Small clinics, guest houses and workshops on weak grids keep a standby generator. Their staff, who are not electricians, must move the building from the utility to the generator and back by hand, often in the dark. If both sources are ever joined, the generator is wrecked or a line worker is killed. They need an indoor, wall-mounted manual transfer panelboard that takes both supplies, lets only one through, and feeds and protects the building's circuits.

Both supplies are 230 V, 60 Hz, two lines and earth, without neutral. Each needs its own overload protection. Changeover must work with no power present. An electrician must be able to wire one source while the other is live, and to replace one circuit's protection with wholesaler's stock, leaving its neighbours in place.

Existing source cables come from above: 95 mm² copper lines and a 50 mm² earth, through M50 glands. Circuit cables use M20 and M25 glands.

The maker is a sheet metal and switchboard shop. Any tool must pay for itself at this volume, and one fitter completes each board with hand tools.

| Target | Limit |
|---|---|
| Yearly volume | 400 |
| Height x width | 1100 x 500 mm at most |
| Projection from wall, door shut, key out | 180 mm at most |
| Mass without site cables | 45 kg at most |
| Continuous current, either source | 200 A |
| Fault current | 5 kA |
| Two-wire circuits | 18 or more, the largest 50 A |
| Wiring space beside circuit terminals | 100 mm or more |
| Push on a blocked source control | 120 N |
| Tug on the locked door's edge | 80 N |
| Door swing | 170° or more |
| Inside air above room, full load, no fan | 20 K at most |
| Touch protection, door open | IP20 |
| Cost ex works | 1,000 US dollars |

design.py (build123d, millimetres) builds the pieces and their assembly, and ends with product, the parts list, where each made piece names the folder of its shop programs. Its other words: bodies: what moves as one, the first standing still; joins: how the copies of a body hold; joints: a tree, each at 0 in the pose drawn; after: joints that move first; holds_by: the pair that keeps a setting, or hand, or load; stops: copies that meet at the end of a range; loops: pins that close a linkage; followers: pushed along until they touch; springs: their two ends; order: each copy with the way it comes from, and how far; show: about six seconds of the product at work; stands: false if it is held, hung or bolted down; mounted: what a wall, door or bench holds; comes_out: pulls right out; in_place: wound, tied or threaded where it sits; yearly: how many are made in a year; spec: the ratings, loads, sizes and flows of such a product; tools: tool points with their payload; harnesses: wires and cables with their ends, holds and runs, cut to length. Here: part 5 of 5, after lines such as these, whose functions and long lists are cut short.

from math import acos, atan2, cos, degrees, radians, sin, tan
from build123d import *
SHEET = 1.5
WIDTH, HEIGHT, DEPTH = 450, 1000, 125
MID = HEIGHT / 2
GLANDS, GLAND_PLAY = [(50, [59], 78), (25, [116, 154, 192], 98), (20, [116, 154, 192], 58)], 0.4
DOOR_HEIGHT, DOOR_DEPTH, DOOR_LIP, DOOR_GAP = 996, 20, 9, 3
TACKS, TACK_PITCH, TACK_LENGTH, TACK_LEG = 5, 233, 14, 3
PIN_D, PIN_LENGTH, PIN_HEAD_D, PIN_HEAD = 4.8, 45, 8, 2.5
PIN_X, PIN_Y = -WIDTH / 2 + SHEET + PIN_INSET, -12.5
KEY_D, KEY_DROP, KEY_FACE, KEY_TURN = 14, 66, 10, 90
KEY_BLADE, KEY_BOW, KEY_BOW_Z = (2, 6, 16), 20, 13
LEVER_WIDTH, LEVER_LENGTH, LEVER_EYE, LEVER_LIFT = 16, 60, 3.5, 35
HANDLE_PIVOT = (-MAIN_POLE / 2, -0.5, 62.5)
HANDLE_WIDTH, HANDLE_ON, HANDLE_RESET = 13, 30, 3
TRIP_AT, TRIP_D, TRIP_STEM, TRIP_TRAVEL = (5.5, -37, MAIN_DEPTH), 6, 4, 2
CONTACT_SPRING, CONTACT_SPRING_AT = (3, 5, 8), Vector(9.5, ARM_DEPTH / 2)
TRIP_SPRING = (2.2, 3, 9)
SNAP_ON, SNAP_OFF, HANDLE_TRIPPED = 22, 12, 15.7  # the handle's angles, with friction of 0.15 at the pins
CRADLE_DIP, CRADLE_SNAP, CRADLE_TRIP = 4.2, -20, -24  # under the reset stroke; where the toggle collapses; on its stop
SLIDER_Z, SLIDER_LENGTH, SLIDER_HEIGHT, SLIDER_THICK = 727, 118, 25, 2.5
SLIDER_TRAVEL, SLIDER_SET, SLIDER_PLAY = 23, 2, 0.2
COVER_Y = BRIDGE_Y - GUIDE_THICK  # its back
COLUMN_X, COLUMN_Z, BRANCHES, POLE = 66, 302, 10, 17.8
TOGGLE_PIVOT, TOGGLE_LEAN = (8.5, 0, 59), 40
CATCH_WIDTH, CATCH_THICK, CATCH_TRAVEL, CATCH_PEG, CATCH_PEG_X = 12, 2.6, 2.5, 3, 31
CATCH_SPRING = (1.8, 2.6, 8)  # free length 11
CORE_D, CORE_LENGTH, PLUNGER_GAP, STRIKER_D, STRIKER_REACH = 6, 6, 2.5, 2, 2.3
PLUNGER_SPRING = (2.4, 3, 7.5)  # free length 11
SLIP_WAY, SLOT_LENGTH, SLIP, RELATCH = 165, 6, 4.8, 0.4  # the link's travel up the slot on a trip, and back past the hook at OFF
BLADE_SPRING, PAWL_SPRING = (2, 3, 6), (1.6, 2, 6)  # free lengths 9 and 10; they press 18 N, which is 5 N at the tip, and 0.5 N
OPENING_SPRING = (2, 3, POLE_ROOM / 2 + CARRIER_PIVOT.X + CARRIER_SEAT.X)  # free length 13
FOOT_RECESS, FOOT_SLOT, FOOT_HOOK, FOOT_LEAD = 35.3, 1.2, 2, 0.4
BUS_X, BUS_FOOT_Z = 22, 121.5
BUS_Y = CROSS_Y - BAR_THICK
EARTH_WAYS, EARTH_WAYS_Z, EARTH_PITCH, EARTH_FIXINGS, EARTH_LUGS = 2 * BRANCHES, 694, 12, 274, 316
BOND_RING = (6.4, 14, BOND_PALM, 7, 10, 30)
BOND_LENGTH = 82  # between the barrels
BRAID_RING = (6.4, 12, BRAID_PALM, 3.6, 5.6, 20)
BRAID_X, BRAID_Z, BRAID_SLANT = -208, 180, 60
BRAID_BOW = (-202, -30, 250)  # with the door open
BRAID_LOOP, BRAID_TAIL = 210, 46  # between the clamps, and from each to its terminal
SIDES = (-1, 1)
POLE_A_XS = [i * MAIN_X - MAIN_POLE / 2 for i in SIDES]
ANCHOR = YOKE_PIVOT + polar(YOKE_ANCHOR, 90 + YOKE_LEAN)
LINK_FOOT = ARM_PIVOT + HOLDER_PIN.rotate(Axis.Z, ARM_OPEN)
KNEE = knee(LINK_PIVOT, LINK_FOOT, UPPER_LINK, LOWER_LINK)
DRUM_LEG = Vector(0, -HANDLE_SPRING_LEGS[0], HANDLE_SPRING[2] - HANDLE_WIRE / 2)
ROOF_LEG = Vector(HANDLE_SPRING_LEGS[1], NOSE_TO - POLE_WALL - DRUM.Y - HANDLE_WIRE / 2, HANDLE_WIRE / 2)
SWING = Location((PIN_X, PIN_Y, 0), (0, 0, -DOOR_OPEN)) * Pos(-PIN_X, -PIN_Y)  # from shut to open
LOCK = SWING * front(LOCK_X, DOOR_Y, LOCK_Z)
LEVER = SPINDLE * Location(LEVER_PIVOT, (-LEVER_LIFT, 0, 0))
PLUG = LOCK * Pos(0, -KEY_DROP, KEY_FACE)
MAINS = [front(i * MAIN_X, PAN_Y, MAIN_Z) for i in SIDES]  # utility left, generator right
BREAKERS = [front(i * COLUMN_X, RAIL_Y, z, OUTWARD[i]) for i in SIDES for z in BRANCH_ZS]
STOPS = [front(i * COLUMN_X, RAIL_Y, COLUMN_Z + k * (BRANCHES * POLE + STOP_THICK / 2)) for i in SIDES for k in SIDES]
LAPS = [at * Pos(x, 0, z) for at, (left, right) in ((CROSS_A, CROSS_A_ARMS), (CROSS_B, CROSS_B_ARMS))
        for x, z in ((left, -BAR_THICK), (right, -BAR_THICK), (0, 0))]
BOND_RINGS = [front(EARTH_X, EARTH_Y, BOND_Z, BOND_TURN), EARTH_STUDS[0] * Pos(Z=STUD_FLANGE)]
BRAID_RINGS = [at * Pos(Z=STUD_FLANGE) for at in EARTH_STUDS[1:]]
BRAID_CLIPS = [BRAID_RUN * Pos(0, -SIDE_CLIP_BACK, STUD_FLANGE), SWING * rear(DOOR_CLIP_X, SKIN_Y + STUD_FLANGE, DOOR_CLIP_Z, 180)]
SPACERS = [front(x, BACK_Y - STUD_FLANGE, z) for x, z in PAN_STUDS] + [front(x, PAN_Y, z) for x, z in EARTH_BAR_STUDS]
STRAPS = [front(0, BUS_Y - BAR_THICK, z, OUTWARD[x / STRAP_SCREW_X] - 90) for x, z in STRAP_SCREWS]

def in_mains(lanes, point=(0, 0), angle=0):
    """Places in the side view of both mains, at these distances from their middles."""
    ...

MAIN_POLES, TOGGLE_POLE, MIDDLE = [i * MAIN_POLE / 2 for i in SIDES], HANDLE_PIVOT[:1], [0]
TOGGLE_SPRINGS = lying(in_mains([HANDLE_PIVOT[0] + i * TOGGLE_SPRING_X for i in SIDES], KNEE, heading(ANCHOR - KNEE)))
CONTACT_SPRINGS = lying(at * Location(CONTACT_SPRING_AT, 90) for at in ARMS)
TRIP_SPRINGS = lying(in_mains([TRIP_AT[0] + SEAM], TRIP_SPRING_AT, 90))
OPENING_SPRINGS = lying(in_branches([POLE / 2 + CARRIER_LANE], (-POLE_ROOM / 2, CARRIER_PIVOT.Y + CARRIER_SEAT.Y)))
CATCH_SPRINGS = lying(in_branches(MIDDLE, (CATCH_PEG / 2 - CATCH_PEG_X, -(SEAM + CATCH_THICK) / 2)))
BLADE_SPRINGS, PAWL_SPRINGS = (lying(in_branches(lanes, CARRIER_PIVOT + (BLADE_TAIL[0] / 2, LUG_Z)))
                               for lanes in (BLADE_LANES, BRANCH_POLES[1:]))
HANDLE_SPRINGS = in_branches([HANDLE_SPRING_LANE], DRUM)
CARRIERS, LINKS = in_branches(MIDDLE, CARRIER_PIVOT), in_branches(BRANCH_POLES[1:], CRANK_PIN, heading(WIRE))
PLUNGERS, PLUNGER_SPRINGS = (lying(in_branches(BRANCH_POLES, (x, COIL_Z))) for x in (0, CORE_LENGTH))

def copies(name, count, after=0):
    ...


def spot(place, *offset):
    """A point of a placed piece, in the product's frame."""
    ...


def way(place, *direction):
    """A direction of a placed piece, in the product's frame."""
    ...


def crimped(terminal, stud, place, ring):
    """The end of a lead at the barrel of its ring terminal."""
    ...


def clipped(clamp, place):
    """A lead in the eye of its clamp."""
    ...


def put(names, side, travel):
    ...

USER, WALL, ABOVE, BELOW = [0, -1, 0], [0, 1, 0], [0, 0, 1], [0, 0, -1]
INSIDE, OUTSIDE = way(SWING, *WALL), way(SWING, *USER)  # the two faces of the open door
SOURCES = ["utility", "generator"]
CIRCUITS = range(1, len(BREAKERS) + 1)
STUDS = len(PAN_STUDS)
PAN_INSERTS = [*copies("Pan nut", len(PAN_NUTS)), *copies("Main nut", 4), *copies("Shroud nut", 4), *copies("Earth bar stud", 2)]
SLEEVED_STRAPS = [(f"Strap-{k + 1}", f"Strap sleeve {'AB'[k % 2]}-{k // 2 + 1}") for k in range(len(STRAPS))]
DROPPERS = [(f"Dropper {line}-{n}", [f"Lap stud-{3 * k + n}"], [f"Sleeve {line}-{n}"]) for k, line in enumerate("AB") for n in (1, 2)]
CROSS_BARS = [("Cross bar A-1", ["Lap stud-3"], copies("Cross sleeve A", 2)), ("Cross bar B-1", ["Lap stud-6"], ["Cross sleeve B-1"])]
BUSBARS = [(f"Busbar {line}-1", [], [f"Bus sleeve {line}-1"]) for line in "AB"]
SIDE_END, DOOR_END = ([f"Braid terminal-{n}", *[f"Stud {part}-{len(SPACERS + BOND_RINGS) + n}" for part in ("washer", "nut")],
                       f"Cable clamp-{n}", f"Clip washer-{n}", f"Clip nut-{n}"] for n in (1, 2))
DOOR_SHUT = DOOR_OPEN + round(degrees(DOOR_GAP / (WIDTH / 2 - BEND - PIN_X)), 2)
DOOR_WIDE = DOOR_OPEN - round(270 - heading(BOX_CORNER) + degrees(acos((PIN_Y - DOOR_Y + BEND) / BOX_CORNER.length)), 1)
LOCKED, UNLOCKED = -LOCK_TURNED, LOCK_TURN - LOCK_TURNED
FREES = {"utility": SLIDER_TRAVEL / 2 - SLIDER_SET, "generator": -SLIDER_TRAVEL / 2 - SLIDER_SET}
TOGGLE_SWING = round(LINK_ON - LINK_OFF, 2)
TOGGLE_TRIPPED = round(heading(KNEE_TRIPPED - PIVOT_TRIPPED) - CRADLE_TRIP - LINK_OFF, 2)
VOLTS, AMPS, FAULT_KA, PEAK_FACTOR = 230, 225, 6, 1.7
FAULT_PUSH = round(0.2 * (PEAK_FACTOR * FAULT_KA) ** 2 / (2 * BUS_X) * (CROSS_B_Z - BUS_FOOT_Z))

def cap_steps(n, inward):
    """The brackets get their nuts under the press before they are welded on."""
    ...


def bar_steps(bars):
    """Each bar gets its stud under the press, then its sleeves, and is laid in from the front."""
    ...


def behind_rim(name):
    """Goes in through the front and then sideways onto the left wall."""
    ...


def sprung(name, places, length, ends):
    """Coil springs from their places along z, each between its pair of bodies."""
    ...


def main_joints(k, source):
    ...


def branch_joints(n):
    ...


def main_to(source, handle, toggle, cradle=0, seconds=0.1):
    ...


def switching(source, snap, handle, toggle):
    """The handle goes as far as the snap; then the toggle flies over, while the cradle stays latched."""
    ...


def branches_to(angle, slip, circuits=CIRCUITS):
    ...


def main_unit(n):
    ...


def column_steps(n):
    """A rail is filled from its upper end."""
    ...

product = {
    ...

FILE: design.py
    # Toggle springs hold the breakers' handles, and friction rings and tumblers the lock's parts; holds_by names the moving
    #   and the fixed part of each bought unit
    # A main's cradle dips, and a branch's link drops back past its hook, only at OFF; after has them so for the whole
    #   stroke
    "joints": [
        {"name": "door", "type": "hinge", "on": "box", "moves": "door", "at": [PIN_X, PIN_Y, MID], "axis": ABOVE,
         "range": [DOOR_WIDE, DOOR_SHUT], "after": {"lock": UNLOCKED}, "holds_by": "hand"},
        {"name": "lock", "type": "hinge", "on": "door", "moves": "lock cam", "at": spot(LOCK), "axis": INSIDE,
         "range": [LOCKED, UNLOCKED], "holds_by": ["Lock spindle-1", "Lock body-1"]},
        {"name": "lever", "type": "hinge", "on": "lock cam", "moves": "lock lever", "at": spot(LEVER), "axis": way(LEVER, 1, 0, 0),
         "range": [0, LEVER_LIFT], "after": {"lock": LOCKED}, "holds_by": ["Lock lever-1", "Lock spindle-1"]},
        {"name": "key", "type": "hinge", "on": "door", "moves": "lock plug", "at": spot(PLUG), "axis": OUTSIDE,
         "range": [0, KEY_TURN], "after": {"lock": LOCKED, "lever": LEVER_LIFT}, "holds_by": ["Lock plug-1", "Lock body-1"]},
        {"name": "key out", "type": "slide", "on": "lock plug", "moves": "door key", "at": spot(PLUG), "axis": OUTSIDE,
         "range": [0, KEY_BLADE[2] + 1], "comes_out": True, "holds_by": ["Key-1", "Lock plug-1"]},
        {"name": "interlock", "type": "slide", "on": "box", "moves": "slider", "at": [SLIDER_SET, COVER_Y, SLIDER_Z],
         "axis": [1, 0, 0], "range": sorted(FREES.values()), "holds_by": ["Knob washer-1", "Interlock cover-1"]},
        *[{"name": source, "type": "hinge", "on": "box", "moves": f"{source} handle", "at": spot(MAINS[n - 1], *HANDLE_PIVOT),
           "axis": [-1, 0, 0], "range": [-HANDLE_RESET, HANDLE_ON],
           "after": {"interlock": FREES[source], f"{source} cradle": CRADLE_DIP},
           "holds_by": [f"Main handle-{n}", f"Main cover-{n}"]} for n, source in enumerate(SOURCES, 1)],
        *[{"name": f"{source} trip", "type": "slide", "on": "box", "moves": f"{source} button", "at": spot(MAINS[n - 1], *TRIP_AT),
           "axis": WALL, "range": [0, TRIP_TRAVEL]} for n, source in enumerate(SOURCES, 1)],
        *[{"name": f"branch {n}", "type": "hinge", "on": "box", "moves": f"branch handle {n}", "at": spot(at, *TOGGLE_PIVOT),
           "axis": way(at, 0, 1, 0), "range": [0, 2 * TOGGLE_LEAN], "after": {f"branch link {n}.slide": -RELATCH},
           "holds_by": [f"Branch handle-{n}", f"Branch case-{n}"]} for n, at in enumerate(BREAKERS, 1)],
        *[{"name": f"catch {n}", "type": "slide", "on": "box", "moves": f"rail catch {n}", "at": spot(at, -CATCH_PEG_X, 0, -FOOT_SLOT),
           "axis": way(at, -1, 0, 0), "range": [0, CATCH_TRAVEL]} for n, at in enumerate(BREAKERS, 1)],
        *[joint for k, source in enumerate(SOURCES) for joint in main_joints(k, source)],
        *[joint for n in CIRCUITS for joint in branch_joints(n)],
    ],
    "loops": [
        *[{"between": [f"{source} link", f"{source} shaft"], "at": spot(at), "axis": way(at, 0, 0, 1)}
          for source, at in zip(SOURCES, in_mains(TOGGLE_POLE, LINK_FOOT))],
        *[{"between": [f"branch link {n}", f"branch handle {n}"], "at": spot(at), "axis": way(at, 0, 0, 1)}
          for n, at in enumerate(LINKS, 1)],
    ],
    "followers": [
        *[follower for n, source in enumerate(SOURCES, 1) for follower in (
            {"joint": f"{source} arms", "between": [f"Moving tip-{2 * n}", f"Fixed tip-{2 * n}"], "toward": -1},
            {"joint": f"{source} trip bar", "between": [f"Trip bar-{n}", f"Trip button-{n}"], "toward": -1})],
        *[follower for n in CIRCUITS for follower in (
            {"joint": f"branch blades {n}", "between": [f"Branch blade-{2 * n}", f"Branch tip-{2 * n}"], "toward": 1},
            {"joint": f"branch pawl {n}", "between": [f"Trip pawl-{n}", f"Plunger-{2 * n}"], "toward": 1})],
    ],
    "springs": [
        *sprung("Toggle spring", TOGGLE_SPRINGS, (ANCHOR - KNEE).length,
                [(f"{source} toggle", f"{source} handle") for source in SOURCES for _ in SIDES]),
        *sprung("Contact spring", CONTACT_SPRINGS, CONTACT_SPRING[2],
                [(f"{source} arms", f"{source} shaft") for source in SOURCES for _ in SIDES]),
        *sprung("Trip spring", TRIP_SPRINGS, TRIP_SPRING[2], [("box", f"{source} trip bar") for source in SOURCES]),
        *sprung("Opening spring", OPENING_SPRINGS, OPENING_SPRING[2], [("box", f"branch carrier {n}") for n in CIRCUITS]),
        *sprung("Blade spring", BLADE_SPRINGS, BLADE_SPRING[2],
                [(f"branch blades {n}", f"branch carrier {n}") for n in CIRCUITS for _ in SIDES]),
        *sprung("Pawl spring", PAWL_SPRINGS, PAWL_SPRING[2], [(f"branch pawl {n}", f"branch carrier {n}") for n in CIRCUITS]),
        *sprung("Plunger spring", PLUNGER_SPRINGS, PLUNGER_SPRING[2], [("box", f"plungers {n}") for n in CIRCUITS for _ in SIDES]),
        *[{"copy": f"Handle spring-{n}", "from": ["box", spot(at, *ROOF_LEG)], "to": [f"branch handle {n}", spot(at, *DRUM_LEG)]}
          for n, at in enumerate(HANDLE_SPRINGS, 1)],
        *sprung("Catch spring", CATCH_SPRINGS, CATCH_SPRING[2], [("box", f"rail catch {n}") for n in CIRCUITS]),
    ],
    "stops": [
        *[{"joint": "door", "at": end, "between": ["Door-1", "Box wrap-1"]} for end in (DOOR_WIDE, DOOR_SHUT)],
        *[{"joint": "lock", "at": end, "between": ["Lock spindle-1", "Lock body-1"]} for end in (LOCKED, UNLOCKED)],
        {"joint": "lever", "at": LEVER_LIFT, "between": ["Lock lever-1", "Lock body-1"]},
        *[{"joint": "key", "at": end, "between": ["Lock plug-1", "Lock body-1"]} for end in (0, KEY_TURN)],
        {"joint": "key out", "at": 0, "between": ["Key-1", "Lock plug-1"]},
        *[{"joint": "interlock", "at": end, "between": ["Slider knob-1", "Interlock cover-1"]} for end in FREES.values()],
        *[{"joint": source, "at": end, "between": [f"Main handle-{n}", f"Main cover-{n}"]}
          for n, source in enumerate(SOURCES, 1) for end in (-HANDLE_RESET, HANDLE_ON)],
        *[{"joint": f"{source} toggle", "at": end, "between": [f"Upper link-{n}", f"Cradle-{n}"]}
          for n, source in enumerate(SOURCES, 1) for end in (0, TOGGLE_SWING)],
        *[{"joint": f"{source} cradle", "at": CRADLE_TRIP, "between": [f"Cradle-{n}", f"Toggle frame-{n}"]}
          for n, source in enumerate(SOURCES, 1)],
        *[{"joint": f"{source} trip", "at": end, "between": [f"Trip button-{n}", f"Main cover-{n}"]}
          for n, source in enumerate(SOURCES, 1) for end in (0, TRIP_TRAVEL)],
        *[{"joint": f"branch {n}", "at": end, "between": [f"Branch handle-{n}", f"Branch case-{n}"]}
          for n in CIRCUITS for end in (0, 2 * TOGGLE_LEAN)],
        *[{"joint": f"plungers {n}", "at": end, "between": [f"Plunger-{2 * n}", f"Branch magnet-{2 * n}"]}
          for n in CIRCUITS for end in (0, PLUNGER_GAP)],
        *[{"joint": f"catch {n}", "at": end, "between": [f"Rail catch-{n}", f"Branch case-{n}"]}
          for n in CIRCUITS for end in (0, CATCH_TRAVEL)],
    ],
    # Supplies: utility and generator, each 230 V 60 Hz 225 A, two lines and earth, so there is no neutral bar. There is no motor
    #   or control circuit. The board leaves the works with its knockouts shut; the installer lays these, in copper for 90 C:
    #     Utility     A, B: Main lug-1, -2, 225 A, 95 mm2    PE: Earth lug-2, 50 mm2    left M50 knockout, tied to the cable bar
    #     Generator   A, B: Main lug-3, -4, 225 A, 95 mm2    PE: Earth lug-1, 50 mm2    right M50 knockout, tied to the cable bar
    #     Twenty loads, A and B in a branch's outer cages, PE under its own earth screw; tied to the gutters' rails, and out by
    #       the M20 and M25 knockouts: 2 x 63 A in 16 mm2, 4 x 40 A in 10, 6 x 32 A in 6, 4 x 20 A in 4, 4 x 16 A in 2.5
    # In a main's pole: line pad, conductor, silver tips (gap 20, wipe 2), arm, shunt, heater under bimetal and magnet, load pad.
    # In a branch's pole: line cage, bimetal, braid, blade (gap 5.8, wipe 1.2), silver tip, copper horn, coil, load cage.
    # Line A: left pole of each main, dropper A, cross bar, busbar A, ten straps, lower pole of each branch.
    # Line B: right pole of each main, dropper B, cross bar, busbar B, ten straps, upper pole of each branch.
    # Earth: the pan by metal spacers, dead front and interlock by serrated washers, box and door by the two leads of H07V-K,
    #   which carry current only in a fault. Each terminal has a stud to itself, with a conical washer, at 5 N m
    "harnesses": [
        {"name": "Box bond", "after": "Bond terminal-2",
         "ends": {"bar": crimped("Bond terminal-1", "Bond stud-1", BOND_RINGS[0], BOND_RING),
                  "box": crimped("Bond terminal-2", "Earth stud-1", BOND_RINGS[1], BOND_RING)},
         "runs": [["bar", BOND_LENGTH, "box"]],
         "wires": [["PE", "bar.1", "box.1", "25 mm2 flex green-yellow"]]},
        {"name": "Door bond", "after": "Braid terminal-1",
         "ends": {"box": crimped("Braid terminal-1", "Earth stud-2", BRAID_RINGS[0], BRAID_RING),
                  "door": crimped("Braid terminal-2", "Earth stud-3", BRAID_RINGS[1], BRAID_RING)},
         "holds": {"wall clip": clipped("Cable clamp-1", BRAID_CLIPS[0]), "door clip": clipped("Cable clamp-2", BRAID_CLIPS[1])},
         "runs": [["box", BRAID_TAIL, "wall clip"],
                  {"via": ["wall clip", BRAID_LOOP, [BRAID_X, SHEET / 2, BRAID_Z], BRAID_BOW, "door clip"], "cover": "grey braid"},
                  ["door clip", BRAID_TAIL, "door"]],
         "wires": [["PE", "box.1", "door.1", "4 mm2 flex green-yellow"]]},
    ],
    "order": [
        # The box is welded, then coated
        {"put": ["Box wrap-1"]},
        put([*copies("Pan stud", STUDS), "Earth stud-1"], USER, 150), behind_rim("Earth stud-2"), behind_rim("Clip stud-1"),
        put(copies("Tie rail", 2), ABOVE, HEIGHT),
        {"group": "floor", "steps": cap_steps(0, ABOVE)}, put(["@floor"], BELOW, 80),
        {"group": "roof", "steps": cap_steps(1, BELOW)}, put(["@roof"], ABOVE, 80),
        put([*copies("Box leaf", 3), "Keeper-1"], USER, 30),
        # The interior is built on its pan
        {"group": "interior", "steps": [
            {"put": ["Pan-1"]},
            put(PAN_INSERTS, WALL, 40),
            put(["Insulating sheet-1"], USER, 40),
            # The inserts are moulded in, not put in afterwards
            *[step for k in range(3) for step in (
                {"group": f"support {k + 1}", "steps": [{"put": [f"Bus support-{k + 1}"]}, put(copies("Support insert", 2, 2 * k), USER, 30)]},
                put([f"@support {k + 1}"], USER, 60))],
            put(copies("Support washer", 6), USER, 60), put(copies("Support screw", 6), USER, 60),

            *[step for k in range(2) for step in (
                {"group": f"riser {k + 1}", "steps": [{"put": [f"Riser-{k + 1}"]}, put(copies("Riser nut", 2, 2 * k), WALL, 50)]},
                put([f"@riser {k + 1}"], USER, 60))],
            put(copies("Riser screw", 6), USER, 60),
            {"group": "bridge", "steps": [{"put": ["Interlock bracket-1"]}, put(copies("Cover stud", 4), WALL, 120)]},
            put(["@bridge"], USER, 60), put(copies("Interlock washer", 4), USER, 130), put(copies("Interlock screw", 4), USER, 130),
            put(main_unit(1), USER, 130), put(main_unit(2), USER, 130), put(copies("Main screw", 4), USER, 140),
            # The bars are built up in place; the laps are tightened last, to 30 N m, once terminals and supports have lined them up
            *bar_steps(DROPPERS[::-1]), put(copies("Terminal washer", 4), USER, 110), put(copies("Terminal bolt", 4), USER, 120),
            *bar_steps(CROSS_BARS + BUSBARS), put(copies("Bar washer", 6), USER, 100), put(copies("Bar screw", 6), USER, 110),
            *[put(copies(name, len(LAPS)), USER, 110) for name in ("Lap washer", "Lap nut")],
            *[put(copies(name, count), USER, 130) for name, count in (("Shroud base", 2), ("Shroud washer", 4), ("Shroud screw", 4))],
            put(copies("Main lug", 4), USER, 110), put(copies("Lug cap A", 2) + copies("Lug cap B", 2), ABOVE, 130),
            put(copies("Terminal washer", 4, 4), USER, 110), put(copies("Terminal bolt", 4, 4), USER, 120),
            put(copies("Pole barrier", 4), USER, 120),
            put(["Cable bar-1"], USER, 120), put(copies("Cable bar screw", 2), USER, 120),
            *[{"group": strap, "steps": [{"put": [strap]}, {"put": [tube], "in_place": "threaded"}]}
              for strap, tube in SLEEVED_STRAPS],
            put([f"@{strap}" for strap, _ in SLEEVED_STRAPS], USER, 100),
            # The straps' screws are tightened last, between the columns, once the cages have closed on the pins
            *[put(copies(name, len(STRAPS)), USER, 100) for name in ("Strap washer", "Strap screw")],
            {"group": "left column", "steps": column_steps(0)}, put(["@left column"], [-1, 0, 0], 150),
            {"group": "right column", "steps": column_steps(1)}, put(["@right column"], [1, 0, 0], 150),
            put(copies("Rail screw", 4), USER, 100),
            put(copies("Spacer", 2, STUDS), USER, 40),
            {"group": "earth bar", "steps": [
                {"put": ["Earth bar-1"]}, put([*copies("Earth lug stud", 2), "Bond stud-1"], WALL, 30),
                put(copies("Earth lug", 2), USER, 20),
                put([*copies("Earth lug washer", 2), *copies("Earth washer", EARTH_WAYS)], USER, 20),
                put([*copies("Earth lug nut", 2), *copies("Earth screw", EARTH_WAYS)], USER, 40)]},
            put(["@earth bar"], USER, 130),
            put(copies("Stud washer", 2, STUDS), USER, 30), put(copies("Stud nut", 2, STUDS), USER, 30),
            put(copies("Slider guide", 2), USER, 30),
            {"group": "slider", "steps": [
                {"put": ["Slider-1"]}, put(["Knob stud-1"], WALL, 20), put(["Interlock cover-1"], USER, 20),
                put(["Knob washer-1"], USER, 20), put(["Wave washer-1"], USER, 20), put(["Slider knob-1"], USER, 20)]},
            put(["@slider"], USER, 30), put(copies("Cover washer", 4), USER, 30), put(copies("Dome nut", 4), USER, 30),
            put(copies("Line shroud", 2), USER, 130), put(copies("Hood screw", 2), USER, 130),
        ]},
        # The door's bond is threaded through its grommet and fastened while the box is empty; its other end hangs out in front
        put(["Grommet-1"], USER, 20), *[behind_rim(name) for name in SIDE_END],
        put(copies("Spacer", STUDS), USER, 150), put(["@interior"], USER, 160),
        put(copies("Bond terminal", 2), USER, 150),
        *[put(copies(name, STUDS) + copies(name, 2, len(SPACERS)), USER, 150) for name in ("Stud washer", "Stud nut")],
        {"group": "dead front", "steps": [{"put": ["Dead front-1"]}, put(["Front edging-1"], USER, 30)]},
        put(["@dead front"], USER, 50), put(copies("Dead front washer", 4), USER, 50), put(copies("Dead front screw", 4), USER, 50),
        # The door is welded, coated and fitted out, then hung
        {"group": "door", "steps": [
            {"put": ["Door-1"]}, put([*copies("Door leaf", 3), "Earth stud-3", "Clip stud-2"], INSIDE, 30),
            put(["Door stiffener-1"], INSIDE, 30), put(copies("Stiffener tack", TACKS), INSIDE, 30),
            put(["Lock body-1", "Lock spindle-1", "Lock lever-1", "Lock plug-1", "Key-1"], OUTSIDE, 30),
            put(copies("Lock bush", 2), INSIDE, 30), put(copies("Lock screw", 2), INSIDE, 30),
            put(["Lock cam-1"], INSIDE, 30), put(["Cam washer-1"], INSIDE, 20), put(["Cam bolt-1"], INSIDE, 20),
            put(["Circuit directory-1", "Data label-1", "Door edging-1"], INSIDE, 30)]},
        put(["@door"], OUTSIDE, 40),
        {"put": copies("Hinge pin", 3), "path": [[0, 0, PIN_LENGTH + 2], way(SWING, 0, 2 * DOOR_DEPTH, 0), [0, -WIDTH, 0]]},
        # The bond is fastened to the hung door at half its swing, so that it twists alike both ways
        *[put([name], INSIDE, 30) for name in DOOR_END],
    ],
    "show": [
        # The door is shut and locked, then unlocked and opened
        {"move": {"lock": UNLOCKED}, "seconds": 0.2},
        {"move": {"door": DOOR_SHUT}, "seconds": 1},
        {"move": {"lock": LOCKED}, "seconds": 0.3},
        {"move": {"lever": LEVER_LIFT}, "seconds": 0.2},
        {"move": {"key": KEY_TURN}, "seconds": 0.2},
        {"move": {"key": 0}, "seconds": 0.2},
        {"move": {"lever": 0}, "seconds": 0.2},
        {"move": {"lock": UNLOCKED}, "seconds": 0.3},
        {"move": {"door": 0}, "seconds": 1},
        # The load is taken on the utility, shed, and transferred to the generator
        {"move": {"interlock": FREES["utility"]}, "seconds": 0.4},
        *switching("utility", SNAP_ON, HANDLE_ON, TOGGLE_SWING),
        branches_to(2 * TOGGLE_LEAN, -RELATCH),
        *switching("utility", SNAP_OFF, 0, 0),
        {"move": {"interlock": FREES["generator"]}, "seconds": 0.4},
        *switching("generator", SNAP_ON, HANDLE_ON, TOGGLE_SWING),
        branches_to(0, 0),
        # A short circuit trips a branch, whose handle falls to OFF
        {"move": {"plungers 15": PLUNGER_GAP}, "seconds": 0.05},
        {"move": {"branch link 15.slide": SLIP}, "seconds": 0.05},
        {"move": {"plungers 15": 0}, "seconds": 0.05},
        branches_to(2 * TOGGLE_LEAN, -RELATCH, [15]),
        # The generator's main is tripped by its button and shows it; it is reset past OFF
        {"move": {"generator trip": TRIP_TRAVEL}, "seconds": 0.2},
        main_to("generator", HANDLE_ON, TOGGLE_SWING, CRADLE_SNAP),
        main_to("generator", HANDLE_TRIPPED, TOGGLE_TRIPPED, CRADLE_TRIP),
        main_to("generator", -HANDLE_RESET, 0, CRADLE_DIP, seconds=0.4),
        {"move": {"generator trip": 0}, "seconds": 0.05},
        main_to("generator", 0, 0),
    ],
    "stands": False,
    "mounted": ["Box wrap-1"],
    "spec": {
        "size": [None, None, HEIGHT],
        "grams": 36000,
        "volts": VOLTS, "amps": AMPS, "hz": 60, "ka": FAULT_KA, "bil_kv": 4, "watts_lost": 75, "cooling": "AN", "ip": 20,
        "mates": [["DIN rail-1", "DIN rail"], ["Branch case-11", "DIN foot", spot(BREAKERS[BRANCHES]), USER],
                  ["End stop-3", "DIN foot", spot(STOPS[2]), USER], ["Branch case-11", "comb terminal"],
                  ["Main lug-1", "lug M8"], ["Earth lug-2", "lug M8"], ["Bond terminal-2", "lug M6"], ["Earth stud-1", "stud M6"],
                  *[["End cap-2", f"gland hole M{gland}", [xs[0], y, HEIGHT], ABOVE] for gland, xs, y in GLANDS]],
        # One branch comes out alone, as off a comb: its two line cages are opened and its catch is drawn; its line end is raised
        #   6 degrees, and it slides outward off the pins, which stay as they are; pull leaves out the tilt
        "swap": {"pull": [1, 0, 0], "grip": "Branch case-11", "release": "catch 11", "live": False, "tools": True},
        "loads": [{"on": "Slider-1", "newtons": 150, "way": ABOVE, "at": [POLE_A_XS[0] + HANDLE_WIDTH / 2, COVER_Y, SLIDER_Z]},
                  {"on": "Cable bar-1", "newtons": 200, "way": BELOW},
                  *[{"on": f"Busbar {line}-1", "newtons": FAULT_PUSH, "way": [side, 0, 0], "at": [side * BUS_X, BUS_Y, COLUMN_Z]}
                    for line, side in zip("AB", SIDES)]],
    },
}
